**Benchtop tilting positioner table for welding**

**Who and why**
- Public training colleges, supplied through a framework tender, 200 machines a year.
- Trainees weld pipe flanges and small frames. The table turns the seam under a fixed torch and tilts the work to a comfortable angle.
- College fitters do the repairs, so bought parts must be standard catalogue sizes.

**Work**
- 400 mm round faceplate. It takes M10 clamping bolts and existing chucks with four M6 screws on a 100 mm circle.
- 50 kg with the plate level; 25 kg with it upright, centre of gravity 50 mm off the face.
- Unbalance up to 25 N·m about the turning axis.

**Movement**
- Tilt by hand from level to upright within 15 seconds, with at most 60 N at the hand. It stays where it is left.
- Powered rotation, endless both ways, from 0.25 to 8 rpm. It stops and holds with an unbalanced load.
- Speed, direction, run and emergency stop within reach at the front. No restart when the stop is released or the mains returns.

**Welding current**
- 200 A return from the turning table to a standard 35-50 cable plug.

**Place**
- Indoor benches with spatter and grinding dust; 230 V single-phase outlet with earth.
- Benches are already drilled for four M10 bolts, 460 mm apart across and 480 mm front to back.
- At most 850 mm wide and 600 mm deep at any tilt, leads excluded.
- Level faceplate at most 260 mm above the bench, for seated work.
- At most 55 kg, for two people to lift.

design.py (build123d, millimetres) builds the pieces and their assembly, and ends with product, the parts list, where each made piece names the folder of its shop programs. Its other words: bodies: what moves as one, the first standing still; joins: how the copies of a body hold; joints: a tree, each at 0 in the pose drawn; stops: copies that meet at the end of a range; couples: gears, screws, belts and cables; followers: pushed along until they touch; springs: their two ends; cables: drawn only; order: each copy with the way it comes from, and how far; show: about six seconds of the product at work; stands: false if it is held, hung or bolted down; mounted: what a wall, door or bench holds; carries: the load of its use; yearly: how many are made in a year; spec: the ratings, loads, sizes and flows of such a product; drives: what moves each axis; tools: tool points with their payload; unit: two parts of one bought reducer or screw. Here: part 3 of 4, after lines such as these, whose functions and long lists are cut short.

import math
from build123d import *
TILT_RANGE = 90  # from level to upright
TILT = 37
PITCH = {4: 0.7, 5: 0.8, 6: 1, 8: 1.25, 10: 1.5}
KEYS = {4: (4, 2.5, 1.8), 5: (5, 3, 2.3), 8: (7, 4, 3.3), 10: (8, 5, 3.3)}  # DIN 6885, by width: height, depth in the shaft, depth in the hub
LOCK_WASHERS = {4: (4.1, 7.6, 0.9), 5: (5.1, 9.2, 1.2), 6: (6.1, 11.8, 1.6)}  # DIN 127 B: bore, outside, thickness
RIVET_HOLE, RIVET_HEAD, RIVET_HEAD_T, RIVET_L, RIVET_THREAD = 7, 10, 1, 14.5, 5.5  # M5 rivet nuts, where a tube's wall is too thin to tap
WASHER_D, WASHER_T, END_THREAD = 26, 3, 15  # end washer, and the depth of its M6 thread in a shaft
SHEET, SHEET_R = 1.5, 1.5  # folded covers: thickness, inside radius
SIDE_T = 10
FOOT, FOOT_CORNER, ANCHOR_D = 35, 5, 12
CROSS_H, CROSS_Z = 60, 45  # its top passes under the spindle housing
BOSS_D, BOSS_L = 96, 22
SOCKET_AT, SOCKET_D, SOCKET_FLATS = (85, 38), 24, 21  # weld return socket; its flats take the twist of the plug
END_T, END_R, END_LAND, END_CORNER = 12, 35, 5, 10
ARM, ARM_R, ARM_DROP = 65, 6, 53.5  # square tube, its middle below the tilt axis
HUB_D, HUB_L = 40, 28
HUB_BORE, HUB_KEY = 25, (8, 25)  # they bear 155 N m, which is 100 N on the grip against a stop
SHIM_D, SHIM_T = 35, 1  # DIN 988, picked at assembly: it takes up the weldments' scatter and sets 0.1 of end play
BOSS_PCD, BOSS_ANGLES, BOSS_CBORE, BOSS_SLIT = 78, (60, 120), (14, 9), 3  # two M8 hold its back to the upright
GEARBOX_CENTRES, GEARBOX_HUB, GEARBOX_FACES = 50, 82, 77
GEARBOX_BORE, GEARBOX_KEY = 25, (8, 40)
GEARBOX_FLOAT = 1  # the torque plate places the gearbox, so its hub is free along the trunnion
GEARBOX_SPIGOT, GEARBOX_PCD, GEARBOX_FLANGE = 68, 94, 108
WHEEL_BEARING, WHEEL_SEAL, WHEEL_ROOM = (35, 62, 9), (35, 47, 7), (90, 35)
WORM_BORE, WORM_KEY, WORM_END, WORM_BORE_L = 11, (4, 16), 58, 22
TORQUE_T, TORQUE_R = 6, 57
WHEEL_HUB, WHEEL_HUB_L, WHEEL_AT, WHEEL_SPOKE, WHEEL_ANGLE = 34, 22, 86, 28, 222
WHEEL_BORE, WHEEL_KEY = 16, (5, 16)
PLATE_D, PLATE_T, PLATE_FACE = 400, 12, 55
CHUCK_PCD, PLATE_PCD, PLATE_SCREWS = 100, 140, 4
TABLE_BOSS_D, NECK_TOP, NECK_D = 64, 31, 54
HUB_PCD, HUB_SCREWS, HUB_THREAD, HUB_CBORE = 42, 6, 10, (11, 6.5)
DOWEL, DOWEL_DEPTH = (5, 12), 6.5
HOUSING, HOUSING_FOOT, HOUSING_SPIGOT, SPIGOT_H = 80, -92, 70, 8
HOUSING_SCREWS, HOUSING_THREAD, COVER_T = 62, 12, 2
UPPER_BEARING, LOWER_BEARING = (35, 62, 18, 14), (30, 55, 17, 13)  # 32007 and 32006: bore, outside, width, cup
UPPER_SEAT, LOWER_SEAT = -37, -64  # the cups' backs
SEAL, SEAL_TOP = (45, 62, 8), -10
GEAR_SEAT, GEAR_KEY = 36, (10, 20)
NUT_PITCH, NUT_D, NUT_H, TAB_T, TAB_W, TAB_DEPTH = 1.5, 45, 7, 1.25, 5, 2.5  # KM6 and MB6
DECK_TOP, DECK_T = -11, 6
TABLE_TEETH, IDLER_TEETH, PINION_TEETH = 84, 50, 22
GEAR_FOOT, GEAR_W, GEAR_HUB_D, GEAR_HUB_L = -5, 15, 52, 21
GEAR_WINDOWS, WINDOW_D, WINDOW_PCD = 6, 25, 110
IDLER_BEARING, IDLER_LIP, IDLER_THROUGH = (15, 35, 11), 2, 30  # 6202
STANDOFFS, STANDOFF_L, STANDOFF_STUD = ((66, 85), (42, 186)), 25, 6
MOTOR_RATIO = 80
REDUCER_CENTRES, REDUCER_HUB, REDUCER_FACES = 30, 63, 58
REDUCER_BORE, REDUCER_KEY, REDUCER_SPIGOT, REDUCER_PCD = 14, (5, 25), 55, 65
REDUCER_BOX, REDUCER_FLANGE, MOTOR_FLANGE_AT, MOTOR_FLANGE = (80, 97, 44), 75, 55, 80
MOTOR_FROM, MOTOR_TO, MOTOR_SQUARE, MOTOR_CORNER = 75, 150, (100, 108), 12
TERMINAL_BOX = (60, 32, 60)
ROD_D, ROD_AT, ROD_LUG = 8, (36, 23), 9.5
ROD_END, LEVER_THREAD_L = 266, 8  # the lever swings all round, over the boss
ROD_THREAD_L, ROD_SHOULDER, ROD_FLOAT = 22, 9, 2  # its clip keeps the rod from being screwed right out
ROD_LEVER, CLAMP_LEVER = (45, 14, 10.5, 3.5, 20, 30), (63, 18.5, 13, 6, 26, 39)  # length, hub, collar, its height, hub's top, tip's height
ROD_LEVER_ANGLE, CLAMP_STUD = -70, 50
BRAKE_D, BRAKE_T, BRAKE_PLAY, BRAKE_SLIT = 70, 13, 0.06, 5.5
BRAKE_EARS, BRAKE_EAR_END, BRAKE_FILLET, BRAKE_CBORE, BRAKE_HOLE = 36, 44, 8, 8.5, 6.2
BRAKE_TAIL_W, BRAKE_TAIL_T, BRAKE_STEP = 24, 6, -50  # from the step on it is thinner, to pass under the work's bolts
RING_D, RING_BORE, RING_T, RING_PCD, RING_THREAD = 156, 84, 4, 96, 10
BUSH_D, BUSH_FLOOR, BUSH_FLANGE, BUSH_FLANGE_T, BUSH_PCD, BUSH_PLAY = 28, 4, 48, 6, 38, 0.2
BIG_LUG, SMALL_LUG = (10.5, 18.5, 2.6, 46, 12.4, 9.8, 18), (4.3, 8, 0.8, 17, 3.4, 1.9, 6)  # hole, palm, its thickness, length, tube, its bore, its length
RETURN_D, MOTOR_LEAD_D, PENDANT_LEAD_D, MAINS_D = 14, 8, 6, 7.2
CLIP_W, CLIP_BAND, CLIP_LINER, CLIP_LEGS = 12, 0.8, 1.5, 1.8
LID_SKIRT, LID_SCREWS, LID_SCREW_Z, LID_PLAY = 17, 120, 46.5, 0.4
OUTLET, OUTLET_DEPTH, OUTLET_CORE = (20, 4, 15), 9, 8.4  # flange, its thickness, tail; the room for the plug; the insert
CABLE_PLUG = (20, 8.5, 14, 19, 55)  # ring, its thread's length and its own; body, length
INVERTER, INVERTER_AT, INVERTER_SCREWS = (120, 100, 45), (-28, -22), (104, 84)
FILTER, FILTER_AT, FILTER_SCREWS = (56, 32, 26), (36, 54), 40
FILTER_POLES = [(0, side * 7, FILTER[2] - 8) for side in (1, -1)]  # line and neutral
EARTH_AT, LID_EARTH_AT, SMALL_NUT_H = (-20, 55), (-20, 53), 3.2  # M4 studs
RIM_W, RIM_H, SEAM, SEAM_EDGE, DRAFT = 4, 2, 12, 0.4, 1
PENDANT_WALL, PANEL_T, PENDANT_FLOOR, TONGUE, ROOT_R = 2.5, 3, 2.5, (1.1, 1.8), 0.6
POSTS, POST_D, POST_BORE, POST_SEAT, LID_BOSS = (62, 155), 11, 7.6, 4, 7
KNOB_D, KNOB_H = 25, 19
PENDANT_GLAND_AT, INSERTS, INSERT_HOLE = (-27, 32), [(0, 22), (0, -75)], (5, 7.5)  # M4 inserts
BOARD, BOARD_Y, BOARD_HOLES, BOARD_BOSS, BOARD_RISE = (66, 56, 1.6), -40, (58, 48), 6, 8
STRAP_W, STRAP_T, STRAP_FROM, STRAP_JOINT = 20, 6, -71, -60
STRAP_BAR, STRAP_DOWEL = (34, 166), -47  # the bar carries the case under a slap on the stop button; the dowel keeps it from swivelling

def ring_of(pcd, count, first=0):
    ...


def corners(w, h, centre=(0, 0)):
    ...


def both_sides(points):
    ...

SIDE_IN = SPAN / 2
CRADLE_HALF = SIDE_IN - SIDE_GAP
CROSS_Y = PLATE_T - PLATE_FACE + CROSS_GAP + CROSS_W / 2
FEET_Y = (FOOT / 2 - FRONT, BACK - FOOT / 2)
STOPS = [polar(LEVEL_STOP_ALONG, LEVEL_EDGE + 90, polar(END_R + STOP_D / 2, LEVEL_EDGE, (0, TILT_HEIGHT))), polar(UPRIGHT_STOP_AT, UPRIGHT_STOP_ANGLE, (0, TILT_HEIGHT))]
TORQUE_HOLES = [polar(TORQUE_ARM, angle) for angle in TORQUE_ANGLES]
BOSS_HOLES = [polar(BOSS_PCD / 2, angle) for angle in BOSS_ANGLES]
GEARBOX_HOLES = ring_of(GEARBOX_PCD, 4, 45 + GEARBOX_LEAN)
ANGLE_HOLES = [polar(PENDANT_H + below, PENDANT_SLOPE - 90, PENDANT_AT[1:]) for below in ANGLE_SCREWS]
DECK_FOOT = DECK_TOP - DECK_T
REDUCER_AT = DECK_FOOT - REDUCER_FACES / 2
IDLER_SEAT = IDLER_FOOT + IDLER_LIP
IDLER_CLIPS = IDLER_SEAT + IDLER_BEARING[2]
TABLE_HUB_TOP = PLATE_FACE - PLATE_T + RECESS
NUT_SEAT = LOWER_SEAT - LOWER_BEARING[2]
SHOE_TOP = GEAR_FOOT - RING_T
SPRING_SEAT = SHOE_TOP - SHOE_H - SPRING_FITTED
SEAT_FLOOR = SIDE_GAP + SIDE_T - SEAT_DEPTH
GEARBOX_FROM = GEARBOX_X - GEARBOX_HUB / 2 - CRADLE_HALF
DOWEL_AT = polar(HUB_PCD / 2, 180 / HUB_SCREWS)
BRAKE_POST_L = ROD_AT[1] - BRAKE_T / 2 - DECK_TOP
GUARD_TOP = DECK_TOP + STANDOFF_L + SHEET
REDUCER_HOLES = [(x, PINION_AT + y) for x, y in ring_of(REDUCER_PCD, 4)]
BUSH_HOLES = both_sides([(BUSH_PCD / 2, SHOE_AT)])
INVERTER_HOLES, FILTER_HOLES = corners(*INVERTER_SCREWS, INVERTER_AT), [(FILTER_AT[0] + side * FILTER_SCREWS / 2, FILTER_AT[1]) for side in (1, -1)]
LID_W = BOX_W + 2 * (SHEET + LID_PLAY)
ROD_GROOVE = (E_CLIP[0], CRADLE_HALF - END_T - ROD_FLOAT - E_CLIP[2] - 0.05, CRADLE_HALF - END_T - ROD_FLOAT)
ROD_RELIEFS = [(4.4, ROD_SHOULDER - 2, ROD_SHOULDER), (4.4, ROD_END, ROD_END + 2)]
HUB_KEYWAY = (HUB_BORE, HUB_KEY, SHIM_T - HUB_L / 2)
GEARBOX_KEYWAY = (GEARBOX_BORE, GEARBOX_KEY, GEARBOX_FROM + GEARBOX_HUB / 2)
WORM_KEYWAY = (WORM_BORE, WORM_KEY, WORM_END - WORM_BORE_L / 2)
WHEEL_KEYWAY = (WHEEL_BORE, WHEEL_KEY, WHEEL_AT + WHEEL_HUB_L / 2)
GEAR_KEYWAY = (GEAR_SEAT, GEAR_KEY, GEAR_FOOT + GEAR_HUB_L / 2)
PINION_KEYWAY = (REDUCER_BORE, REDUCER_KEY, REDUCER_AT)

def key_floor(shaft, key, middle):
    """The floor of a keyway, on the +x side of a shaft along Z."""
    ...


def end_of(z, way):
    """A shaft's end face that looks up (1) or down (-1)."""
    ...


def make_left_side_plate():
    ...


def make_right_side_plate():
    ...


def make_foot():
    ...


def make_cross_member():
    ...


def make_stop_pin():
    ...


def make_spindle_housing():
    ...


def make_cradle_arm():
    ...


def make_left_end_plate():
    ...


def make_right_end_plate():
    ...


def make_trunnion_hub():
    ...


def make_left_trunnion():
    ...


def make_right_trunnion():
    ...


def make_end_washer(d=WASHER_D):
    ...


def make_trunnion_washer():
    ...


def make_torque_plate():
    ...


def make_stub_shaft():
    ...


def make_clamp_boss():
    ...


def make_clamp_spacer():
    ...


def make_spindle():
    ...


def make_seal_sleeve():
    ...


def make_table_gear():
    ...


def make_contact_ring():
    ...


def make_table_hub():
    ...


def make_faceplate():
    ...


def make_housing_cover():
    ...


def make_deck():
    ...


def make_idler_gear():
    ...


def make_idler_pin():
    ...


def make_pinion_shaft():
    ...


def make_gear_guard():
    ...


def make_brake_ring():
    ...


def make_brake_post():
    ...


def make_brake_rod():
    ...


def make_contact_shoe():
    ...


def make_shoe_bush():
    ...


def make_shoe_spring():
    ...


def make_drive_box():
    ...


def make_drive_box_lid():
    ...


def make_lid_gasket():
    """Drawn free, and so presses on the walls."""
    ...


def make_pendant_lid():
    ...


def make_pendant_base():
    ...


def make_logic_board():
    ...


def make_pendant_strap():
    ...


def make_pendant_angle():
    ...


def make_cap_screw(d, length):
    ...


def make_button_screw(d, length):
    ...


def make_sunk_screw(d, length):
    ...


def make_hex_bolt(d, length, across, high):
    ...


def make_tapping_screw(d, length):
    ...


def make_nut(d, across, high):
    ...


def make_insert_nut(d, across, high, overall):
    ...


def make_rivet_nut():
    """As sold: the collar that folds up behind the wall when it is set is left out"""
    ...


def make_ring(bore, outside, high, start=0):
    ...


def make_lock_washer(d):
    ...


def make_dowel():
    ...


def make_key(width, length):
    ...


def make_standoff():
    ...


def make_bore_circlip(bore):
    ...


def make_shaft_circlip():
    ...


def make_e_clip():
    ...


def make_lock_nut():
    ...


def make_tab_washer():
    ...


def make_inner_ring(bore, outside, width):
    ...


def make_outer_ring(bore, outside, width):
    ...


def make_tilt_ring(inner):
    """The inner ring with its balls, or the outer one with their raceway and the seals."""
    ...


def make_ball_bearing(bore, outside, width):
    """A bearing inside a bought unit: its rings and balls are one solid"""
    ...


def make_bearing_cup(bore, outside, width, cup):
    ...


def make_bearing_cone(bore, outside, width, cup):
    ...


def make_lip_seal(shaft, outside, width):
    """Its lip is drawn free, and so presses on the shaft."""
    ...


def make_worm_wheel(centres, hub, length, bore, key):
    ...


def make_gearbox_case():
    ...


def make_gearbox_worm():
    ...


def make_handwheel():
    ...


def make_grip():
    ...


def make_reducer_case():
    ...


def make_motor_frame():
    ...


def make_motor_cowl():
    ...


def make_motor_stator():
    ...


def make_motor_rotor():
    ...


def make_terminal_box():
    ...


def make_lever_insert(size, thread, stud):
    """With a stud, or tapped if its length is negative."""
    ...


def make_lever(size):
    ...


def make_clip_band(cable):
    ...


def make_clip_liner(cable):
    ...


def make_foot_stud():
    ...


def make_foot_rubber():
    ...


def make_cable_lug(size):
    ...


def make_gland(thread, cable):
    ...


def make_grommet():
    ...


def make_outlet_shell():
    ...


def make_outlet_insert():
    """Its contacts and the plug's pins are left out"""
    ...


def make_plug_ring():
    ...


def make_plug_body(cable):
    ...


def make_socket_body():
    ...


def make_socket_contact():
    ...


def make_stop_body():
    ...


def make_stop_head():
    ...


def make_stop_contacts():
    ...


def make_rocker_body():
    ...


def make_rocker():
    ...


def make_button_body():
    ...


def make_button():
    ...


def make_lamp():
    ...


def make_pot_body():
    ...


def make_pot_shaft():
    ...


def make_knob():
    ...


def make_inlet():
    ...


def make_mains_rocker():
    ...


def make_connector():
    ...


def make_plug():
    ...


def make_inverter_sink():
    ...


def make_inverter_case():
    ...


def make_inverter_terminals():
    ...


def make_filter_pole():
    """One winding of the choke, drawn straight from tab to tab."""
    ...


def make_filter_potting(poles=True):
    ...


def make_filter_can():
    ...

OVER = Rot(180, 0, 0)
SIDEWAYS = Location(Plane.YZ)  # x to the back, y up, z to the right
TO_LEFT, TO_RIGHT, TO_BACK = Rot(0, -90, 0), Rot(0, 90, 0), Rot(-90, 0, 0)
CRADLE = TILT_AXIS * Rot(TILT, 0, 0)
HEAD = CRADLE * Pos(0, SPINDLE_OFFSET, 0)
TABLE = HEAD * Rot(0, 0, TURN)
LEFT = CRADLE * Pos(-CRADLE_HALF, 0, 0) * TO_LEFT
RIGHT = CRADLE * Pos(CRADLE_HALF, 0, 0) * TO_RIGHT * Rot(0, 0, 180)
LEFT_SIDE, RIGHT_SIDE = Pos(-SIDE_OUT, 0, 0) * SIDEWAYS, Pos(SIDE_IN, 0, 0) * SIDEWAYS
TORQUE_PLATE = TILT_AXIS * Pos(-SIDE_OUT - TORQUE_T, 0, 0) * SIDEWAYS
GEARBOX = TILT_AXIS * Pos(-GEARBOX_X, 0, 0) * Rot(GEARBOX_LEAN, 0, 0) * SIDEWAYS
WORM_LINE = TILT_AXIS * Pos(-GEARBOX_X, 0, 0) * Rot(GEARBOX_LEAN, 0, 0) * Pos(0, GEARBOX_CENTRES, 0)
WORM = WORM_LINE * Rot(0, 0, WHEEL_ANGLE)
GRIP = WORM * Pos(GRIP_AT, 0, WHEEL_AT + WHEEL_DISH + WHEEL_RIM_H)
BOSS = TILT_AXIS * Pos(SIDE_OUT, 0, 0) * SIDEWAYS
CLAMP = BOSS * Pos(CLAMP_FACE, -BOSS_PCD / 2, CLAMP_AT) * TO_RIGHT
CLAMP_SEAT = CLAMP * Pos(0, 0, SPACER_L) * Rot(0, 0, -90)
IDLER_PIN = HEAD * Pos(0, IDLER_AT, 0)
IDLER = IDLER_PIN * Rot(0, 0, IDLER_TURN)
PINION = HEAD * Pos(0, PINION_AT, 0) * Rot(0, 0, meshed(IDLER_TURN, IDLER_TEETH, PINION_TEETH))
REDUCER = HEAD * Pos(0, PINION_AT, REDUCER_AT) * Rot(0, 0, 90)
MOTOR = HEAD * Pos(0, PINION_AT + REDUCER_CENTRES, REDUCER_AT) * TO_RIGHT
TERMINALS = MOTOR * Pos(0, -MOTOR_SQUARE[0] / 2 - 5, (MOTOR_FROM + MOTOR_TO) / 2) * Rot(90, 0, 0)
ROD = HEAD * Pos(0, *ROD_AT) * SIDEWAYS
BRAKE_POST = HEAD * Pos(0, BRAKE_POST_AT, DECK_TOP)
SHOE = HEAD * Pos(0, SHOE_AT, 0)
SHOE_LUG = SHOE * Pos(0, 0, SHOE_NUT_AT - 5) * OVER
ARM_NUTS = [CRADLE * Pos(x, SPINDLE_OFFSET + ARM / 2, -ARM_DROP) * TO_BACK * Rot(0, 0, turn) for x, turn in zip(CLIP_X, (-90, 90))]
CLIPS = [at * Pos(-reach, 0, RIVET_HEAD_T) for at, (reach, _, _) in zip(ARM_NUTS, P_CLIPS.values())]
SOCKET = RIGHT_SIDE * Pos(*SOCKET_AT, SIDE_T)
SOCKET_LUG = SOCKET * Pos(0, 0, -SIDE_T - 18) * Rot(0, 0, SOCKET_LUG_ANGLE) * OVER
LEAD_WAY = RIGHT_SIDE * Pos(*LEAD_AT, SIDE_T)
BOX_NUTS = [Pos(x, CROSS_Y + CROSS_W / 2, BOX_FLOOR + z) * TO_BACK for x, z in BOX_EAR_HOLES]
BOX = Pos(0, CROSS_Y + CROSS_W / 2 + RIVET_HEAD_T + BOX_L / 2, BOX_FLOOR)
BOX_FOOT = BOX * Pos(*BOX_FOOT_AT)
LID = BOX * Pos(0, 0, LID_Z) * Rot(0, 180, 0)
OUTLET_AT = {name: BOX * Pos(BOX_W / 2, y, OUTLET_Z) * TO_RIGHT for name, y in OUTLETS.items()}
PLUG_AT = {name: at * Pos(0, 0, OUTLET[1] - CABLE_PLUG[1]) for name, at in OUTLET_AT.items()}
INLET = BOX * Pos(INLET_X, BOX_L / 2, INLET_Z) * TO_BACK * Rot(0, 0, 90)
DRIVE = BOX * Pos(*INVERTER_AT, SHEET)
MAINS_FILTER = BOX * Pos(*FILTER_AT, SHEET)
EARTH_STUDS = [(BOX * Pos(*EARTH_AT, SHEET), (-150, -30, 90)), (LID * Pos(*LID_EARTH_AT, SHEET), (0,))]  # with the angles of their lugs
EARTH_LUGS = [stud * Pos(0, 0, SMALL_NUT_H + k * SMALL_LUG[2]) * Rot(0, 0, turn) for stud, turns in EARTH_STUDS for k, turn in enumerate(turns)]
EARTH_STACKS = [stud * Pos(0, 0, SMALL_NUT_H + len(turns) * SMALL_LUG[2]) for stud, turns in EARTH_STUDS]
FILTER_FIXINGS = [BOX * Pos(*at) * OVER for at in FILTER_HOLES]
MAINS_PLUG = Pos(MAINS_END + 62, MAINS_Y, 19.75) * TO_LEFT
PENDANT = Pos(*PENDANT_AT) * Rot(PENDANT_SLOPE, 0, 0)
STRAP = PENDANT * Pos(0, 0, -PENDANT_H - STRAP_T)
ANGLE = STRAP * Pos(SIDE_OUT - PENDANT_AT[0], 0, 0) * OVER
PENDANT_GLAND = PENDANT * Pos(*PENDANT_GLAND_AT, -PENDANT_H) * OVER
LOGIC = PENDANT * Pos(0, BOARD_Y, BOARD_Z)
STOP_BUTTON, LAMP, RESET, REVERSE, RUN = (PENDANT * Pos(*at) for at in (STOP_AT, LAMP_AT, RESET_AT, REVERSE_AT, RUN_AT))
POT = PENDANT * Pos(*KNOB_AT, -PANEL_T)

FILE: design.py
TRUNNION_ENDS = [*[end * end_of(-HUB_L, -1) for end in (LEFT, RIGHT)], LEFT * Pos(0, 0, GEARBOX_FROM + GEARBOX_HUB + GEARBOX_FLOAT)]
SHAFT_ENDS = [WORM * Pos(0, 0, WHEEL_AT + WHEEL_HUB_L), PINION * end_of(REDUCER_AT - REDUCER_HUB / 2, -1)]


def up(z):
    return Pos(0, 0, z)


def keyed(way):
    return Location(key_floor(*way))


if __name__ == "__main__":
    foot, stop_pin, arm, hub, end_washer = make_foot(), make_stop_pin(), make_cradle_arm(), make_trunnion_hub(), make_end_washer()
    trunnion_washer, inner_ring, outer_ring = make_trunnion_washer(), make_tilt_ring(inner=True), make_tilt_ring(inner=False)
    hub_key, standoff, rivet_nut, insert = make_key(*HUB_KEY), make_standoff(), make_rivet_nut(), make_ring(4, 5, 6, -6)
    button_4x8, button_4x10, button_4x12 = make_button_screw(4, 8), make_button_screw(4, 10), make_button_screw(4, 12)
    button_5x20, button_6x16 = make_button_screw(5, 20), make_button_screw(6, 16)
    lock_washer_4, lock_washer_5, filter_pole = make_lock_washer(4), make_lock_washer(5), make_filter_pole()
    sunk_4x12, sunk_6x16, sunk_6x20 = make_sunk_screw(4, 12), make_sunk_screw(6, 16), make_sunk_screw(6, 20)
    cap_4x12, cap_6x16, cap_8x16, cap_8x25 = make_cap_screw(4, 12), make_cap_screw(6, 16), make_cap_screw(8, 16), make_cap_screw(8, 25)
    lid_screw, case_screw, board_screw = make_tapping_screw(3.5, 9.5), make_tapping_screw(3.5, 13), make_tapping_screw(2.9, 9.5)
    thin_nut, small_nut, big_washer = make_nut(10, 16, 5), make_nut(4, 7, SMALL_NUT_H), make_ring(10.5, 20, 2)
    big_lug, small_lug = make_cable_lug(BIG_LUG), make_cable_lug(SMALL_LUG)
    outlet_shell, outlet_insert, outlet_nut, plug_ring = make_outlet_shell(), make_outlet_insert(), make_nut(16, 19, 3), make_plug_ring()
    wheel_bearing, wheel_seal = make_ball_bearing(*WHEEL_BEARING), make_lip_seal(*WHEEL_SEAL)
    reducer_bearing, reducer_seal, motor_bearing = make_ball_bearing(25, 47, 8), make_lip_seal(25, 47, 7), make_ball_bearing(12, 32, 10)
    rocker_body, rocker = make_rocker_body(), make_rocker()
    assembly = Compound(children=[
        LEFT_SIDE * make_left_side_plate(),  # Left side plate-1
        RIGHT_SIDE * make_right_side_plate(),  # Right side plate-1
        *[Pos(side * (SIDE_IN - FOOT / 2), y, 0) * Rot(0, 0, 90 + side * 90) * foot for side in (-1, 1) for y in FEET_Y],  # Foot
        Pos(0, CROSS_Y, CROSS_Z) * make_cross_member(),  # Cross member-1
        *[LEFT_SIDE * Pos(*at, SIDE_T) * stop_pin for at in STOPS],  # Stop pin

        HEAD * make_spindle_housing(),  # Spindle housing-1
        *[HEAD * up(-ARM_DROP) * Rot(0, turn, 0) * Pos(HOUSING / 2, 0, 0) * arm for turn in (180, 0)],  # Cradle arm
        CRADLE * Pos(-CRADLE_HALF, 0, 0) * SIDEWAYS * make_left_end_plate(),  # Left end plate-1
        CRADLE * Pos(CRADLE_HALF - END_T, 0, 0) * SIDEWAYS * make_right_end_plate(),  # Right end plate-1
        *[end * hub for end in (LEFT, RIGHT)],  # Trunnion hub
        LEFT * make_left_trunnion(),  # Left trunnion-1
        RIGHT * make_right_trunnion(),  # Right trunnion-1
        RIGHT * make_ring(HUB_BORE, SHIM_D, SHIM_T),  # Shim ring-1
        *[end * keyed(HUB_KEYWAY) * hub_key for end in (LEFT, RIGHT)],  # Trunnion key
        LEFT * up(SEAT_FLOOR) * inner_ring,  # Left bearing inner ring-1
        LEFT * up(SEAT_FLOOR) * outer_ring,  # Left bearing outer ring-1
        RIGHT * up(SEAT_FLOOR) * inner_ring,  # Right bearing inner ring-1
        RIGHT * up(SEAT_FLOOR) * outer_ring,  # Right bearing outer ring-1
        *[end * trunnion_washer for end in TRUNNION_ENDS],  # Trunnion washer
        *[end * up(WASHER_T) * button_6x16 for end in TRUNNION_ENDS],  # Trunnion screw
        *[end * end_washer for end in SHAFT_ENDS],  # End washer
        SHAFT_ENDS[-1] * up(WASHER_T) * make_lock_washer(6),  # Pinion lock washer-1
        *[end * up(WASHER_T + LOCK_WASHERS[6][2] * (end is SHAFT_ENDS[-1])) * button_6x16 for end in SHAFT_ENDS],  # End screw

        TORQUE_PLATE * make_torque_plate(),  # Torque plate-1
        *[TORQUE_PLATE * Pos(*at, TORQUE_T) * sunk_6x16 for at in GEARBOX_HOLES],  # Gearbox screw
        *[TORQUE_PLATE * Pos(*at) * OVER * cap_8x16 for at in TORQUE_HOLES],  # Torque plate screw
        GEARBOX * make_gearbox_case(),  # Tilt gearbox case-1
        LEFT * up(GEARBOX_KEYWAY[2]) * make_worm_wheel(GEARBOX_CENTRES, WHEEL_BEARING[0], GEARBOX_HUB, GEARBOX_BORE, GEARBOX_KEY),  # Tilt worm wheel-1
        WORM * make_gearbox_worm(),  # Tilt worm-1
        *[GEARBOX * side * up(WHEEL_ROOM[1] / 2) * wheel_bearing for side in (Location(), OVER)],  # Tilt wheel bearing
        *[GEARBOX * side * up(GEARBOX_FACES / 2) * OVER * wheel_seal for side in (Location(), OVER)],  # Tilt wheel seal
        WORM_LINE * up(-40) * make_ball_bearing(17, 35, 10),  # Tilt worm foot bearing-1
        WORM_LINE * up(39) * make_ball_bearing(25, 42, 9),  # Tilt worm neck bearing-1
        WORM_LINE * up(WORM_END) * OVER * make_lip_seal(25, 42, 7),  # Tilt worm seal-1
        LEFT * keyed(GEARBOX_KEYWAY) * make_key(*GEARBOX_KEY),  # Gearbox key-1
        WORM * make_stub_shaft(),  # Stub shaft-1
        WORM * keyed(WORM_KEYWAY) * make_key(*WORM_KEY),  # Worm key-1
        WORM * keyed(WHEEL_KEYWAY) * make_key(*WHEEL_KEY),  # Handwheel key-1
        WORM * up(WHEEL_AT) * make_handwheel(),  # Handwheel-1
        GRIP * make_grip(),  # Handwheel grip-1
        BOSS * make_clamp_boss(),  # Clamp boss-1
        *[BOSS * Pos(*at, BOSS_L - BOSS_CBORE[1]) * cap_8x25 for at in BOSS_HOLES],  # Boss screw
        CLAMP * make_clamp_spacer(),  # Clamp spacer-1
        CLAMP_SEAT * make_lever_insert(CLAMP_LEVER, 8, CLAMP_STUD),  # Clamp screw-1
        CLAMP_SEAT * make_lever(CLAMP_LEVER),  # Clamp lever-1

        HEAD * up(LOWER_SEAT) * make_bore_circlip(LOWER_BEARING[1]),  # Housing circlip-1
        HEAD * up(UPPER_SEAT) * make_bearing_cup(*UPPER_BEARING),  # Upper bearing cup-1
        TABLE * up(UPPER_SEAT) * make_bearing_cone(*UPPER_BEARING),  # Upper bearing cone-1
        HEAD * up(LOWER_SEAT) * OVER * make_bearing_cup(*LOWER_BEARING),  # Lower bearing cup-1
        TABLE * up(LOWER_SEAT) * OVER * make_bearing_cone(*LOWER_BEARING),  # Lower bearing cone-1
        HEAD * up(SEAL_TOP) * OVER * make_lip_seal(*SEAL),  # Spindle seal-1
        TABLE * make_spindle(),  # Spindle-1
        TABLE * make_seal_sleeve(),  # Seal sleeve-1
        TABLE * keyed(GEAR_KEYWAY) * make_key(*GEAR_KEY),  # Table gear key-1
        TABLE * make_table_gear(),  # Table gear-1
        TABLE * end_of(GEAR_FOOT, -1) * make_contact_ring(),  # Contact ring-1
        *[TABLE * Pos(*at, SHOE_TOP) * OVER * sunk_4x12 for at in ring_of(RING_PCD, GEAR_WINDOWS)],  # Contact ring screw
        TABLE * up(NUT_SEAT - TAB_T) * make_tab_washer(),  # Tab washer-1
        TABLE * up(NUT_SEAT - TAB_T - NUT_H) * make_lock_nut(),  # Spindle nut-1
        HEAD * up(HOUSING_FOOT - COVER_T) * make_housing_cover(),  # Housing cover-1
        *[HEAD * Pos(*at, HOUSING_FOOT - COVER_T) * OVER * button_4x10 for at in corners(HOUSING_SCREWS, HOUSING_SCREWS)],  # Cover screw
        TABLE * Pos(*DOWEL_AT, NECK_TOP - DOWEL_DEPTH) * make_dowel(),  # Dowel-1
        TABLE * make_table_hub(),  # Table hub-1
        *[TABLE * Pos(*at, TABLE_HUB_TOP - HUB_CBORE[1]) * cap_6x16 for at in ring_of(HUB_PCD, HUB_SCREWS)],  # Hub screw
        TABLE * up(PLATE_FACE) * make_faceplate(),  # Faceplate-1
        *[TABLE * Pos(*at, PLATE_FACE) * sunk_6x20 for at in ring_of(PLATE_PCD, PLATE_SCREWS, 180 / PLATE_SCREWS)],  # Faceplate screw

        HEAD * up(DECK_TOP) * make_deck(),  # Deck-1
        *[HEAD * Pos(*at, DECK_TOP) * sunk_6x16 for at in corners(HOUSING_SCREWS, HOUSING_SCREWS)],  # Deck screw
        IDLER_PIN * make_idler_pin(),  # Idler pin-1
        IDLER_PIN * up(DECK_FOOT) * OVER * big_washer,  # Idler washer-1
        IDLER_PIN * up(DECK_FOOT - 2) * OVER * make_insert_nut(10, 16, 8.4, 11.4),  # Idler nut-1
        IDLER * make_idler_gear(),  # Idler gear-1
        IDLER_PIN * up(IDLER_SEAT) * make_inner_ring(*IDLER_BEARING),  # Idler bearing inner ring-1
        IDLER * up(IDLER_SEAT) * make_outer_ring(*IDLER_BEARING),  # Idler bearing outer ring-1
        IDLER * up(IDLER_CLIPS) * make_bore_circlip(IDLER_BEARING[1]),  # Idler circlip-1
        IDLER_PIN * up(IDLER_CLIPS) * make_shaft_circlip(),  # Pin circlip-1
        PINION * make_pinion_shaft(),  # Pinion shaft-1
        PINION * keyed(PINION_KEYWAY) * make_key(*REDUCER_KEY),  # Pinion key-1
        *[HEAD * Pos(*at, DECK_TOP) * standoff for at in both_sides(STANDOFFS)],  # Standoff
        HEAD * up(GUARD_TOP) * Rot(0, 180, 0) * make_gear_guard(),  # Gear guard-1
        *[HEAD * Pos(*at, GUARD_TOP) * button_4x8 for at in both_sides(STANDOFFS)],  # Guard screw

        REDUCER * make_reducer_case(),  # Reducer case-1
        PINION * up(REDUCER_AT) * make_worm_wheel(REDUCER_CENTRES, 25, REDUCER_HUB, REDUCER_BORE, REDUCER_KEY),  # Reducer worm wheel-1
        *[REDUCER * side * up(10.5) * reducer_bearing for side in (Location(), OVER)],  # Reducer bearing
        *[REDUCER * side * up(REDUCER_FACES / 2) * OVER * reducer_seal for side in (Location(), OVER)],  # Reducer seal
        MOTOR * up(-34) * make_ball_bearing(10, 26, 8),  # Reducer worm bearing-1
        MOTOR * up(MOTOR_FLANGE_AT - 7) * make_lip_seal(12, 26, 7),  # Reducer worm seal-1
        MOTOR * make_motor_frame(),  # Motor frame-1
        MOTOR * make_motor_cowl(),  # Motor cowl-1
        MOTOR * make_motor_stator(),  # Motor stator-1
        MOTOR * make_motor_rotor(),  # Motor rotor-1
        *[MOTOR * up(z) * motor_bearing for z in (MOTOR_FROM - 12, MOTOR_TO - 10)],  # Motor bearing
        TERMINALS * make_terminal_box(),  # Motor terminal box-1
        *[HEAD * Pos(*at, DECK_TOP) * button_6x16 for at in REDUCER_HOLES],  # Gearmotor screw

        HEAD * up(ROD_AT[1]) * make_brake_ring(),  # Brake ring-1
        BRAKE_POST * make_brake_post(),  # Brake post-1
        BRAKE_POST * up(BRAKE_POST_L + BRAKE_TAIL_T) * make_button_screw(8, 50),  # Brake screw-1
        BRAKE_POST * end_of(-DECK_T, -1) * make_insert_nut(8, 13, 6.8, 9.2),  # Brake nut-1
        ROD * make_brake_rod(),  # Brake rod-1

        ROD * up(ROD_GROOVE[1]) * make_e_clip(),  # Rod clip-1
        ROD * up(ROD_END) * Rot(0, 0, ROD_LEVER_ANGLE) * make_lever_insert(ROD_LEVER, 6, -10),  # Brake lever insert-1
        ROD * up(ROD_END) * Rot(0, 0, ROD_LEVER_ANGLE) * make_lever(ROD_LEVER),  # Brake lever-1

        SHOE * make_shoe_bush(),  # Shoe bush-1
        *[HEAD * Pos(*at, DECK_FOOT - BUSH_FLANGE_T) * OVER * cap_4x12 for at in BUSH_HOLES],  # Bush screw
        SHOE * up(SPRING_SEAT) * make_shoe_spring(),  # Shoe spring-1
        SHOE * up(SHOE_TOP) * make_contact_shoe(),  # Contact shoe-1
        *[at * thin_nut for at in (SHOE_LUG * up(-5), SHOE_LUG * up(BIG_LUG[2]))],  # Shoe nut
        *[at * big_lug for at in (SHOE_LUG, SOCKET_LUG)],  # Return lug
        *[at * rivet_nut for at in ARM_NUTS],  # Arm rivet nut
        CLIPS[0] * make_clip_band(RETURN_D),  # Return lead clip-1
        CLIPS[0] * make_clip_liner(RETURN_D),  # Return lead clip liner-1
        CLIPS[1] * make_clip_band(MOTOR_LEAD_D),  # Motor lead clip-1
        CLIPS[1] * make_clip_liner(MOTOR_LEAD_D),  # Motor lead clip liner-1
        *[at * up(RIVET_HEAD_T + CLIP_LEGS) * lock_washer_5 for at in ARM_NUTS],  # Clip lock washer
        *[at * up(RIVET_HEAD_T + CLIP_LEGS + LOCK_WASHERS[5][2]) * button_5x20 for at in ARM_NUTS],  # Clip screw
        SOCKET * make_socket_body(),  # Return socket body-1
        SOCKET * make_socket_contact(),  # Return socket contact-1
        SOCKET * end_of(-SIDE_T, -1) * make_nut(SOCKET_D, 30, 8),  # Return socket nut-1
        SOCKET_LUG * up(BIG_LUG[2]) * big_washer,  # Socket washer-1
        SOCKET_LUG * up(BIG_LUG[2] + 2) * make_hex_bolt(10, 16, 16, 6.4),  # Socket bolt-1

        BOX * make_drive_box(),  # Drive box-1
        *[at * rivet_nut for at in BOX_NUTS],  # Box rivet nut
        *[at * up(RIVET_HEAD_T + SHEET) * lock_washer_5 for at in BOX_NUTS],  # Box lock washer
        *[at * up(RIVET_HEAD_T + SHEET + LOCK_WASHERS[5][2]) * button_5x20 for at in BOX_NUTS],  # Box screw
        BOX_FOOT * make_foot_stud(),  # Box foot stud-1
        BOX_FOOT * make_foot_rubber(),  # Box foot-1
        BOX_FOOT * up(SHEET) * make_insert_nut(4, 7, SMALL_NUT_H, 5),  # Box foot nut-1
        LID * make_drive_box_lid(),  # Drive box lid-1
        LID * up(SHEET) * make_lid_gasket(),  # Lid gasket-1
        *[BOX * Rot(0, 0, turn) * Pos(LID_W / 2, side * LID_SCREWS / 2, LID_SCREW_Z) * TO_RIGHT * lid_screw for turn in (0, 180) for side in (-1, 1)],  # Lid screw
        DRIVE * make_inverter_sink(),  # Inverter heat sink-1
        DRIVE * make_inverter_case(),  # Inverter-1
        DRIVE * make_inverter_terminals(),  # Inverter terminals-1
        MAINS_FILTER * make_filter_potting(),  # Filter potting-1
        *[MAINS_FILTER * Pos(*at) * filter_pole for at in FILTER_POLES],  # Filter pole
        MAINS_FILTER * make_filter_can(),  # Filter can-1
        *[at * lock_washer_4 for at in (*FILTER_FIXINGS, *EARTH_STACKS)],  # Earth lock washer
        *[at * button_4x8 for at in (*[BOX * Pos(*at) * OVER for at in INVERTER_HOLES], *[at * up(LOCK_WASHERS[4][2]) for at in FILTER_FIXINGS])],  # Unit screw
        *[stud * end_of(-SHEET, -1) * button_4x12 for stud, _ in EARTH_STUDS],  # Earth screw
        *[stud * small_nut for stud, _ in EARTH_STUDS],  # Earth stud nut
        *[at * up(LOCK_WASHERS[4][2]) * small_nut for at in EARTH_STACKS],  # Earth nut
        *[at * small_lug for at in EARTH_LUGS],  # Earth lug
        INLET * make_inlet(),  # Mains inlet-1
        INLET * Pos(0, 14, 2) * make_mains_rocker(),  # Mains switch rocker-1
        INLET * make_connector(),  # Mains connector-1
        MAINS_PLUG * make_plug(),  # Mains plug-1
        OUTLET_AT["control"] * outlet_shell,  # Control socket-1
        OUTLET_AT["control"] * outlet_insert,  # Control socket insert-1
        OUTLET_AT["control"] * end_of(-SHEET, -1) * outlet_nut,  # Control socket nut-1
        PLUG_AT["control"] * make_plug_body(PENDANT_LEAD_D),  # Control plug-1
        PLUG_AT["control"] * plug_ring,  # Control plug ring-1
        OUTLET_AT["motor"] * outlet_shell,  # Motor socket-1
        OUTLET_AT["motor"] * outlet_insert,  # Motor socket insert-1
        OUTLET_AT["motor"] * end_of(-SHEET, -1) * outlet_nut,  # Motor socket nut-1
        PLUG_AT["motor"] * make_plug_body(MOTOR_LEAD_D),  # Motor plug-1
        PLUG_AT["motor"] * plug_ring,  # Motor plug ring-1
        TERMINALS * up(TERMINAL_BOX[1]) * make_gland(16, MOTOR_LEAD_D),  # Motor lead gland-1
        LEAD_WAY * make_grommet(),  # Pendant lead grommet-1
        PENDANT_GLAND * make_gland(12, PENDANT_LEAD_D),  # Pendant lead gland-1
        PENDANT_GLAND * end_of(-PENDANT_FLOOR, -1) * make_nut(12, 18, 6),  # Pendant lead gland nut-1

        ANGLE * make_pendant_angle(),  # Pendant angle-1
        *[RIGHT_SIDE * Pos(*at, SIDE_T + STRAP_T) * button_6x16 for at in ANGLE_HOLES],  # Angle screw
        STRAP * make_pendant_strap(),  # Pendant strap-1
        STRAP * Pos(STRAP_DOWEL, 0, -STRAP_T) * make_dowel(),  # Strap dowel-1
        STRAP * Pos(STRAP_JOINT, 0, STRAP_T) * make_button_screw(6, 12),  # Strap screw-1
        *[STRAP * Pos(*at) * OVER * button_4x12 for at in INSERTS],  # Pendant screw
        *[STRAP * Pos(*at, STRAP_T) * OVER * insert for at in INSERTS],  # Pendant insert
        PENDANT * make_pendant_base(),  # Pendant base-1
        PENDANT * make_pendant_lid(),  # Pendant lid-1
        *[PENDANT * Pos(*at, -SEAM - POST_SEAT) * OVER * case_screw for at in corners(*POSTS)],  # Case screw
        LOGIC * make_logic_board(),  # Logic board-1
        *[LOGIC * Pos(*at, BOARD[2]) * board_screw for at in corners(*BOARD_HOLES)],  # Board screw
        STOP_BUTTON * make_stop_body(),  # Emergency stop body-1
        STOP_BUTTON * make_stop_head(),  # Emergency stop head-1
        STOP_BUTTON * make_ring(22, 29, 6, -PANEL_T - 6),  # Emergency stop nut-1
        STOP_BUTTON * make_stop_contacts(),  # Emergency stop contacts-1
        LAMP * make_lamp(),  # Pilot lamp-1
        LAMP * end_of(-PANEL_T, -1) * make_nut(8, 10, 2),  # Pilot lamp nut-1
        RESET * make_button_body(),  # Reset button body-1
        RESET * make_button(),  # Reset button-1
        RESET * end_of(-PANEL_T, -1) * make_nut(16, 18, 3),  # Reset button nut-1
        POT * make_pot_body(),  # Potentiometer body-1
        POT * make_pot_shaft(),  # Potentiometer shaft-1
        POT * up(PANEL_T) * make_nut(7, 10, 2),  # Potentiometer nut-1
        POT * up(PANEL_T + 0.8) * make_knob(),  # Speed knob-1
        POT * up(PANEL_T + 0.8) * make_ring(0, KNOB_D - 3, 1.5, KNOB_H - 1),  # Speed knob cap-1
        *[at * rocker_body for at in (REVERSE, RUN)],  # Rocker switch body
        *[at * rocker for at in (REVERSE, RUN)],  # Rocker
    ])


# ---- The product

def spot(frame, *point):
    return [round(v, 3) for v in (frame * Pos(*point)).position] if point else [round(v, 3) for v in frame.position]


def way(frame, *direction):
    return [round(v, 5) for v in (frame * Pos(*(direction or (0, 0, 1)))).position - frame.position]


def copies(name, count):
    return [f"{name}-{k + 1}" for k in range(count)]


def ones(*names):
    return [f"{name}-1" for name in names]


def made(name, material, finish, **more):
    return {name: {"folder": name.lower().replace(" ", "_"), "material": material, "finish": finish, **more}}


def unit(bought, parts, threads=None):
    """The parts of one bought unit: name, material, finish, grams."""
    return {name: {"bought": bought, "material": material, "finish": finish, "grams": grams, **({"threads": threads[name]} if name in (threads or {}) else {})} for name, material, finish, grams in parts}


def thread(male, d, pitch, start, end, at=(0, 0)):
    return {"male": male, "d": d, "pitch": pitch, "from": [*at, start], "to": [*at, end]}


def connector(name, kind, rating):
    """A panel socket, and the cable plug that screws into it."""
    socket, plug, brass = f"{name} socket", f"{name} plug", ("brass, nickel-plated", "nickel")
    return {**unit(f"panel socket {kind}, IP67, {rating}", [(socket, *brass, 18), (f"{socket} insert", "PA6", "black plastic", 3), (f"{socket} nut", *brass, 2.8)],
                   {socket: [thread(True, 16, 1.5, -OUTLET[2], 0), thread(False, 12, 1, OUTLET[1] - OUTLET_DEPTH, OUTLET[1])], f"{socket} nut": [thread(False, 16, 1.5, 0, 3)]}),
            **unit(f"straight cable plug {kind}, IP67, {rating}", [(plug, "PA6", "black plastic", 9.4), (f"{plug} ring", *brass, 13.5)], {f"{plug} ring": [thread(True, 12, 1, 0, CABLE_PLUG[1])]})}


def hinge(name, on, moves, frame, **more):
    return {"name": name, "type": "hinge", "on": on, "moves": moves, "at": spot(frame), "axis": way(frame), **more}


def put(names, frame, travel, *direction):
    return {"put": [names] if isinstance(names, str) else names, "from": way(frame, *direction), "travel": travel}


def first(name):
    return {"put": [name]}


def group(name, *steps):
    return {"group": name, "steps": list(steps)}


def lead(d, finish, *points):
    """A cable through points (body, frame, point, direction)."""
    return {"d": d, "finish": finish, "through": [[body, spot(frame, *at), way(frame, *direction)] for body, frame, at, direction in points]}


WORLD, UP, DOWN = Location(), (0, 0, 1), (0, 0, -1)
STEEL, STRONG_STEEL, SHAFT_STEEL, ALLOY_STEEL, SHEET_STEEL = "mild steel S235", "structural steel S355", "steel C45", "alloy steel 42CrMo4", "steel DC01"
FRAME_GREY, CRADLE_GREY, ORANGE, PENDANT_GREY = "#6c7679 paint", "#545d60 paint", "#ea4c2c paint", "#4c4a4d plastic"
TILT_GEARBOX = "worm gearbox size 50, 50:1, self-locking, 25 mm hollow output, 74 N m"
GEARMOTOR = "worm gearbox size 30, 80:1, self-locking, 15 N m, with three-phase inverter-duty motor 230 V 90 W 1340 rpm"
TRAIN = TABLE_TEETH / PINION_TEETH * MOTOR_RATIO
TILT_LIMITS = [-TILT, TILT_RANGE - TILT]
MOTOR_TOP_RPM = 3000
CLAMP_OPEN, BRAKE_OPEN = 5.3, 360 * ROD_FLOAT / PITCH[6]  # degrees from where the screw just bears
RIVET_NUTS = ("Arm rivet nut", "Box rivet nut")
TILT_GEARBOX_PARTS = [*ones("Tilt gearbox case", "Tilt worm wheel", "Tilt worm", "Tilt worm foot bearing", "Tilt worm neck bearing", "Tilt worm seal"), *copies("Tilt wheel bearing", 2), *copies("Tilt wheel seal", 2)]
GEARMOTOR_PARTS = [*ones("Reducer case", "Reducer worm wheel", "Reducer worm bearing", "Reducer worm seal", "Motor frame", "Motor cowl", "Motor stator", "Motor rotor", "Motor terminal box"),
                   *copies("Reducer bearing", 2), *copies("Reducer seal", 2), *copies("Motor bearing", 2)]

PIECES = {
    **made("Left side plate", STEEL, FRAME_GREY), **made("Right side plate", STEEL, FRAME_GREY), **made("Foot", STEEL, FRAME_GREY),
    **made("Cross member", STEEL, FRAME_GREY), **made("Clamp boss", STEEL, FRAME_GREY), **made("Stop pin", STRONG_STEEL, FRAME_GREY),
    **made("Spindle housing", STEEL, CRADLE_GREY), **made("Cradle arm", STEEL, CRADLE_GREY), **made("Trunnion hub", STRONG_STEEL, CRADLE_GREY),
    **made("Left end plate", STEEL, CRADLE_GREY), **made("Right end plate", STEEL, CRADLE_GREY),
    **made("Left trunnion", ALLOY_STEEL, "blackened steel"), **made("Right trunnion", SHAFT_STEEL, "blackened steel"),
    **made("End washer", STEEL, "zinc steel"), **made("Trunnion washer", STEEL, "blackened steel"),
    **made("Torque plate", STEEL, "blackened steel"), **made("Stub shaft", SHAFT_STEEL, "steel"),
    **made("Clamp spacer", SHAFT_STEEL, "blackened steel"), **made("Brake post", STEEL, "blackened steel"), **made("Lid gasket", "foam", "black foam"),
    **made("Spindle", SHAFT_STEEL, "steel"), **made("Seal sleeve", SHAFT_STEEL, "ground steel"), **made("Table gear", ALLOY_STEEL, "steel"),
    **made("Contact ring", "brass C260", "brass"), **made("Table hub", STEEL, "steel"), **made("Faceplate", STEEL, "steel"),
    **made("Housing cover", SHEET_STEEL, CRADLE_GREY), **made("Deck", STEEL, "blackened steel"), **made("Gear guard", SHEET_STEEL, CRADLE_GREY),
    **made("Idler gear", ALLOY_STEEL, "steel"), **made("Idler pin", SHAFT_STEEL, "steel"), **made("Pinion shaft", SHAFT_STEEL, "steel"),
    **made("Brake ring", "phosphor bronze", "bronze", threads=[{"male": False, "d": 6, "pitch": 1, "from": [-BRAKE_SLIT / 2, ROD_AT[0], 0], "to": [-BRAKE_EARS / 2, ROD_AT[0], 0]}]),
    **made("Brake rod", ALLOY_STEEL, "blackened steel", threads=[thread(True, 6, 1, ROD_SHOULDER - ROD_THREAD_L, ROD_RELIEFS[0][1]), thread(True, 6, 1, ROD_RELIEFS[1][2], ROD_END + LEVER_THREAD_L)]),
    **made("Contact shoe", "copper", "copper"), **made("Shoe bush", "phenolic laminate", "#6b4226 plastic"), **made("Shoe spring", "spring steel", "spring steel"),
    **made("Drive box", SHEET_STEEL, FRAME_GREY), **made("Drive box lid", SHEET_STEEL, FRAME_GREY),
    **made("Pendant base", "PA12", PENDANT_GREY), **made("Pendant lid", "PA12", PENDANT_GREY), **made("Logic board", "FR4", "green"),
    **made("Pendant strap", STRONG_STEEL, "zinc steel"), **made("Pendant angle", STRONG_STEEL, "zinc steel"),
    "End screw": {"bought": "ISO7380 M6x16", "finish": "zinc steel"}, "Faceplate screw": {"bought": "ISO10642 M6x20", "finish": "zinc steel"},
    **{name: {"bought": size} for name, size in {
        "Trunnion screw": "ISO7380 M6x16", "Gearbox screw": "ISO10642 M6x16", "Torque plate screw": "ISO4762 M8x16", "Contact ring screw": "ISO10642 M4x12",
        "Cover screw": "ISO7380 M4x10", "Hub screw": "ISO4762 M6x16", "Deck screw": "ISO10642 M6x16", "Dowel": "ISO2338 5x12",
        "Idler washer": "ISO7089 M10", "Idler nut": "ISO7040 M10", "Guard screw": "ISO7380 M4x8", "Gearmotor screw": "ISO7380 M6x16", "Rod clip": "DIN6799 7",
        "Brake screw": "ISO7380 M8x50", "Brake nut": "ISO7040 M8", "Boss screw": "ISO4762 M8x25",
        "Bush screw": "ISO4762 M4x12", "Shoe nut": "ISO4035 M10", "Clip screw": "ISO7380 M5x20", "Socket washer": "ISO7089 M10", "Socket bolt": "ISO4017 M10x16",
        "Box screw": "ISO7380 M5x20", "Box foot nut": "ISO10511 M4", "Lid screw": "TAPPING 3.5x9.5", "Unit screw": "ISO7380 M4x8", "Earth screw": "ISO7380 M4x12", "Earth stud nut": "ISO4032 M4", "Earth nut": "ISO4032 M4",
        "Motor lead gland": "GLAND M16", "Pendant lead gland": "GLAND M12", "Pendant lead gland nut": "ISO4035 M12x1.5",
        "Angle screw": "ISO7380 M6x16", "Strap screw": "ISO7380 M6x12", "Strap dowel": "ISO2338 5x12", "Pendant screw": "ISO7380 M4x12", "Pendant insert": "INSERT M4x6",
        "Case screw": "TAPPING 3.5x13", "Board screw": "TAPPING 2.9x9.5",
        "Idler bearing inner ring": "BEARING 6202", "Idler bearing outer ring": "BEARING 6202"}.items()},
    **{name: {"bought": f"parallel key DIN6885 A {w} x {KEYS[w][0]} x {length}, steel C45", "material": SHAFT_STEEL, "finish": "bright steel", "grams": round(0.00785 * w * KEYS[w][0] * (length - 0.2 * w), 1)}
       for name, (w, length) in {"Trunnion key": HUB_KEY, "Gearbox key": GEARBOX_KEY, "Worm key": WORM_KEY, "Handwheel key": WHEEL_KEY, "Table gear key": GEAR_KEY, "Pinion key": REDUCER_KEY}.items()},
    **unit(TILT_GEARBOX, [("Tilt gearbox case", "aluminium A380", "#b4b4ae paint", 1400), ("Tilt worm wheel", "phosphor bronze on a steel hub", "bronze", 1100), ("Tilt worm", "case-hardening steel 16MnCr5", "ground steel", 330),
                          ("Tilt wheel bearing", "bearing steel 100Cr6", "ground steel", 110), ("Tilt wheel seal", "rubber", "black rubber", 10), ("Tilt worm foot bearing", "bearing steel 100Cr6", "ground steel", 39),
                          ("Tilt worm neck bearing", "bearing steel 100Cr6", "ground steel", 42), ("Tilt worm seal", "rubber", "black rubber", 10)],
           {"Tilt gearbox case": [thread(False, 6, 1, GEARBOX_FACES / 2, GEARBOX_FACES / 2 - HOUSING_THREAD, at) for at in ring_of(GEARBOX_PCD, 4, 45)]}),
    **unit("two-spoke handwheel 140 mm, bore 16 with keyway, with revolving grip", [("Handwheel", "aluminium A356", "polished aluminium", 400), ("Handwheel grip", "PA6", "black plastic", 28)]),
    **unit(GEARMOTOR, [("Reducer case", "aluminium A380", ORANGE, 620), ("Reducer worm wheel", "phosphor bronze on a steel hub", "bronze", 310), ("Reducer bearing", "bearing steel 100Cr6", "ground steel", 60),
                       ("Reducer seal", "rubber", "black rubber", 13), ("Reducer worm bearing", "bearing steel 100Cr6", "ground steel", 19), ("Reducer worm seal", "rubber", "black rubber", 4),
                       ("Motor frame", "aluminium A380", ORANGE, 1000), ("Motor cowl", "PP", "#ea4c2c plastic", 90), ("Motor stator", "electrical steel and copper", "copper", 1250),
                       ("Motor rotor", "steel with an aluminium cage", "steel", 680), ("Motor bearing", "bearing steel 100Cr6", "ground steel", 37), ("Motor terminal box", "aluminium A380", ORANGE, 120)],
           {"Reducer case": [thread(False, 6, 1, REDUCER_FACES / 2, REDUCER_FACES / 2 - HOUSING_THREAD, at) for at in ring_of(REDUCER_PCD, 4)],
            "Motor terminal box": [thread(False, 16, 1.5, TERMINAL_BOX[1], TERMINAL_BOX[1] - 8)]}),
    **unit("adjustable clamping lever M8 x 50, lever 63 mm, zinc", [("Clamp screw", "mild steel", "blackened steel", 32), ("Clamp lever", "zinc die casting", "black powder coat", 60)], {"Clamp screw": [thread(True, 8, 1.25, 0, -CLAMP_STUD)]}),
    **unit("tapped clamping lever M6, lever 45 mm, zinc", [("Brake lever insert", "mild steel", "blackened steel", 4.8), ("Brake lever", "zinc die casting", "black powder coat", 20)], {"Brake lever insert": [thread(False, 6, 1, 0, 10)]}),
    **unit("deep groove ball bearing 6906-2RS, 30 x 47 x 9", [(f"{side} bearing {ring} ring", "bearing steel 100Cr6", "ground steel", grams) for side in ("Left", "Right") for ring, grams in (("inner", 17), ("outer", 32))]),
    **unit("shim ring 25 x 35 x 1, steel, DIN 988", [("Shim ring", "steel strip, cold rolled", "steel", 3.7)]),
    **unit("taper roller bearing 32007, 35 x 62 x 18", [("Upper bearing cup", "bearing steel 100Cr6", "ground steel", 75), ("Upper bearing cone", "bearing steel 100Cr6", "ground steel", 150)]),
    **unit("taper roller bearing 32006, 30 x 55 x 17", [("Lower bearing cup", "bearing steel 100Cr6", "ground steel", 56), ("Lower bearing cone", "bearing steel 100Cr6", "ground steel", 114)]),
    **unit("rotary shaft seal 45 x 62 x 8, type A, nbr", [("Spindle seal", "rubber", "black rubber", 25)]),
    **unit("lock nut KM6, M30 x 1.5, with tab washer MB6", [("Spindle nut", "mild steel", "steel", 43), ("Tab washer", "mild steel", "steel", 8)], {"Spindle nut": [thread(False, 30, NUT_PITCH, 0, NUT_H)]}),
    **unit("bore circlip DIN 472 55 x 2, groove 58 x 2.15", [("Housing circlip", "spring steel", "blackened spring steel", 10)]),
    **unit("bore circlip DIN 472 35 x 1.5, groove 37 x 1.6", [("Idler circlip", "spring steel", "blackened spring steel", 3.3)]),
    **unit("shaft circlip DIN 471 15 x 1, groove 14.3 x 1.1", [("Pin circlip", "spring steel", "blackened spring steel", 0.7)]),
    **unit("male-female hexagon standoff M4 x 25 + 6, 7 across flats, brass", [("Standoff", "brass", "brass", 8.6)], {"Standoff": [thread(True, 4, 0.7, 0, -STANDOFF_STUD), thread(False, 4, 0.7, STANDOFF_L, STANDOFF_L - 8)]}),
    **unit("spring lock washer M6, DIN 127 B, 6.1 x 11.8 x 1.6", [("Pinion lock washer", "zinc steel", "zinc steel", 0.9)]),
    **unit("spring lock washer M5, DIN 127 B, 5.1 x 9.2 x 1.2", [(name, "zinc steel", "zinc steel", 0.4) for name in ("Clip lock washer", "Box lock washer")]),
    **unit("spring lock washer M4, DIN 127 B, 4.1 x 7.6 x 0.9", [("Earth lock washer", "zinc steel", "zinc steel", 0.2)]),
    **unit("bare ring terminal 50 mm2, M10", [("Return lug", "copper, tinned", "tin", 16.5)]),
    **unit("bare ring terminal 1.5 mm2, M4", [("Earth lug", "copper, tinned", "tin", 0.7)]),
    **unit("P-clip 14 mm, band 12 wide, rubber-lined steel, M5", [("Return lead clip", "zinc steel", "zinc steel", 6.3), ("Return lead clip liner", "rubber", "black rubber", 1.5)]),
    **unit("P-clip 8 mm, band 12 wide, rubber-lined steel, M5", [("Motor lead clip", "zinc steel", "zinc steel", 4.9), ("Motor lead clip liner", "rubber", "black rubber", 0.9)]),
    **unit("blind rivet nut M5, flat head, sheet 3-5.5, steel", [(name, "zinc steel", "zinc steel", 2.2) for name in RIVET_NUTS], {name: [thread(False, 5, PITCH[5], RIVET_THREAD - RIVET_L, -RIVET_L)] for name in RIVET_NUTS}),
    **unit("rubber foot with stud 15 x 15, M4 x 13, 9 kg", [("Box foot stud", "zinc steel", "zinc steel", 2.6), ("Box foot", "rubber", "black rubber", 2.4)], {"Box foot stud": [thread(True, 4, PITCH[4], 0, 13)]}),
    **unit("insulated welding panel socket 35-50, 300 A, M10, with two flats", [("Return socket body", "PA6-GF30", "black plastic", 14), ("Return socket contact", "brass", "brass", 48), ("Return socket nut", "PA6-GF30", "black plastic", 4)],
           {"Return socket body": [thread(True, SOCKET_D, 1.5, -SIDE_T + 2, -SIDE_T - 10)], "Return socket nut": [thread(False, SOCKET_D, 1.5, 0, 8)], "Return socket contact": [thread(False, 10, 1.5, -SIDE_T - 18, -SIDE_T - 4)]}),
    **connector("Control", "M12 A, 8 pins", "30 V, 2 A"), **connector("Motor", "M12 S, 3 pins and earth, screened", "630 V, 12 A"),
    "Pendant lead grommet": {"bought": "slit rubber grommet for a 22 mm hole, 22 x 6, 10 mm panel", "material": "rubber", "finish": "black rubber", "grams": 8, "flexible": True},
    **unit("frequency inverter 0.2 kW, 230 V single phase in, three phase 1.4 A out, sensorless vector control, safe torque off, 24 V 200 mA",
           [("Inverter heat sink", "aluminium 6063-T6", "aluminium", 300), ("Inverter", "PC-ABS V0", "dark grey plastic", 330), ("Inverter terminals", "PA6 V0", "green plastic", 30)],
           {"Inverter heat sink": [thread(False, 4, 0.7, 0, 9, at) for at in corners(*INVERTER_SCREWS)]}),
    **unit("mains interference filter 250 V 6 A", [("Filter can", "tinned steel", "tin", 60), ("Filter potting", "PA6 V0", "black plastic", 40), ("Filter pole", "copper", "tin", 2.4)], {"Filter can": [thread(False, 4, 0.7, 0, 9, (side * FILTER_SCREWS / 2, 0)) for side in (1, -1)]}),
    **unit("power entry module: C14 inlet, 5 A fuse and two-pole switch, 250 V, snap-in", [("Mains inlet", "PA6", "black plastic", 27), ("Mains switch rocker", "PC", "red plastic", 1.5)]),
    **unit("mains cord connector IEC C13, 10 A, moulded on 3 x 1 mm2", [("Mains connector", "PVC", "#a8a396 plastic", 30)]),
    **unit("earthed mains plug CEE 7/7, 10 A, moulded on a grey cord of 3 x 1 mm2", [("Mains plug", "PVC", "#a8a396 plastic", 45)]),
    **unit("emergency stop button 22 mm, 32 mm head, twist release, 2 NC", [("Emergency stop body", "PA6", "#d8b820 plastic", 14), ("Emergency stop head", "PA6", "#e8403c plastic", 9),
                                                                         ("Emergency stop nut", "PA6", "grey plastic", 4), ("Emergency stop contacts", "PA6", "grey plastic", 28)],
           {"Emergency stop body": [thread(True, 22, 1.5, -13, -0.5)], "Emergency stop nut": [thread(False, 22, 1.5, -PANEL_T - 6, -PANEL_T)]}),
    **unit("panel indicator lamp 8 mm, LED, 24 V DC, white", [("Pilot lamp", "brass, nickel-plated", "nickel", 4.2), ("Pilot lamp nut", "brass, nickel-plated", "nickel", 0.6)],
           {"Pilot lamp": [thread(True, 8, 0.75, 0, -16)], "Pilot lamp nut": [thread(False, 8, 0.75, 0, 2)]}),
    **unit("panel push button 16 mm, momentary, raised, black, 3 A", [("Reset button body", "PA6", "black plastic", 5), ("Reset button", "PA6", "black plastic", 0.7), ("Reset button nut", "brass, nickel-plated", "nickel", 2.4)],
           {"Reset button body": [thread(True, 16, 1, 0, -15)], "Reset button nut": [thread(False, 16, 1, 0, 3)]}),
    **unit("rotary potentiometer 16 mm, 10k linear, D shaft 15, M7", [("Potentiometer body", "zinc steel", "zinc steel", 6.5), ("Potentiometer shaft", "aluminium", "aluminium", 1.2), ("Potentiometer nut", "brass, nickel-plated", "nickel", 0.8)],
           {"Potentiometer body": [thread(True, 7, 0.75, 1, 7)], "Potentiometer nut": [thread(False, 7, 0.75, 0, 2)]}),
    **unit("control knob for shaft 6 mm D, 25 x 19, black with grey cap", [("Speed knob", "ABS", "matt black plastic", 5), ("Speed knob cap", "ABS", "#b0b0b0 plastic", 0.6)]),
    **unit("snap-in rocker switch, round, 15 mm, single pole, 3 A", [("Rocker switch body", "PA6", "black plastic", 2.5), ("Rocker", "PC", "black plastic", 0.6)]),
}

BODIES = {
    "frame": ones("Left side plate", "Right side plate"),
    "cradle": [*ones("Spindle housing", "Left end plate", "Right end plate", "Left trunnion", "Right trunnion", "Shim ring", "Left bearing inner ring", "Right bearing inner ring", "Tilt worm wheel", "Gearbox key",
                     "Housing circlip", "Upper bearing cup", "Lower bearing cup", "Spindle seal", "Housing cover", "Deck", "Idler pin", "Idler washer", "Idler nut", "Idler bearing inner ring", "Pin circlip",
                     "Gear guard", "Brake ring", "Brake post", "Brake screw", "Brake nut", "Shoe bush", "Shoe spring", "Return lead clip", "Return lead clip liner", "Motor lead clip", "Motor lead clip liner", "Motor lead gland"),
               *[part for part in GEARMOTOR_PARTS if part not in ones("Reducer worm wheel", "Motor rotor")],
               *[name for piece, count in (("Cradle arm", 2), ("Trunnion hub", 2), ("Trunnion key", 2), ("Trunnion washer", 3), ("Trunnion screw", 3), ("Cover screw", 4), ("Deck screw", 4), ("Standoff", 4),
                                           ("Guard screw", 4), ("Gearmotor screw", 4), ("Bush screw", 2),
                                           ("Arm rivet nut", 2), ("Clip lock washer", 2), ("Clip screw", 2)) for name in copies(piece, count)]],
    "table": [*ones("Spindle", "Upper bearing cone", "Lower bearing cone", "Seal sleeve", "Table gear key", "Table gear", "Contact ring", "Tab washer", "Spindle nut", "Dowel", "Table hub", "Faceplate"),
              *copies("Contact ring screw", GEAR_WINDOWS), *copies("Hub screw", HUB_SCREWS), *copies("Faceplate screw", PLATE_SCREWS)],
    "handwheel": [*ones("Tilt worm", "Stub shaft", "Worm key", "Handwheel key", "Handwheel"), "End washer-1", "End screw-1"],
    "grip": ones("Handwheel grip"),
    "idler": ones("Idler gear", "Idler bearing outer ring", "Idler circlip"),
    "pinion": [*ones("Pinion shaft", "Pinion key", "Reducer worm wheel", "Pinion lock washer"), "End washer-2", "End screw-2"],
    "rotor": ones("Motor rotor"),
    "shoe": [*ones("Contact shoe", "Return lug"), *copies("Shoe nut", 2)],
    "tilt clamp": ones("Clamp screw", "Clamp lever", "Clamp spacer"),
    "table brake": ones("Brake rod", "Brake lever insert", "Brake lever", "Rod clip"),
    "emergency stop": ones("Emergency stop head"),
    "reset": ones("Reset button"),
    "speed": ones("Potentiometer shaft", "Speed knob", "Speed knob cap"),
    "reverse": ["Rocker-1"],
    "run": ["Rocker-2"],
    "mains switch": ones("Mains switch rocker"),
}
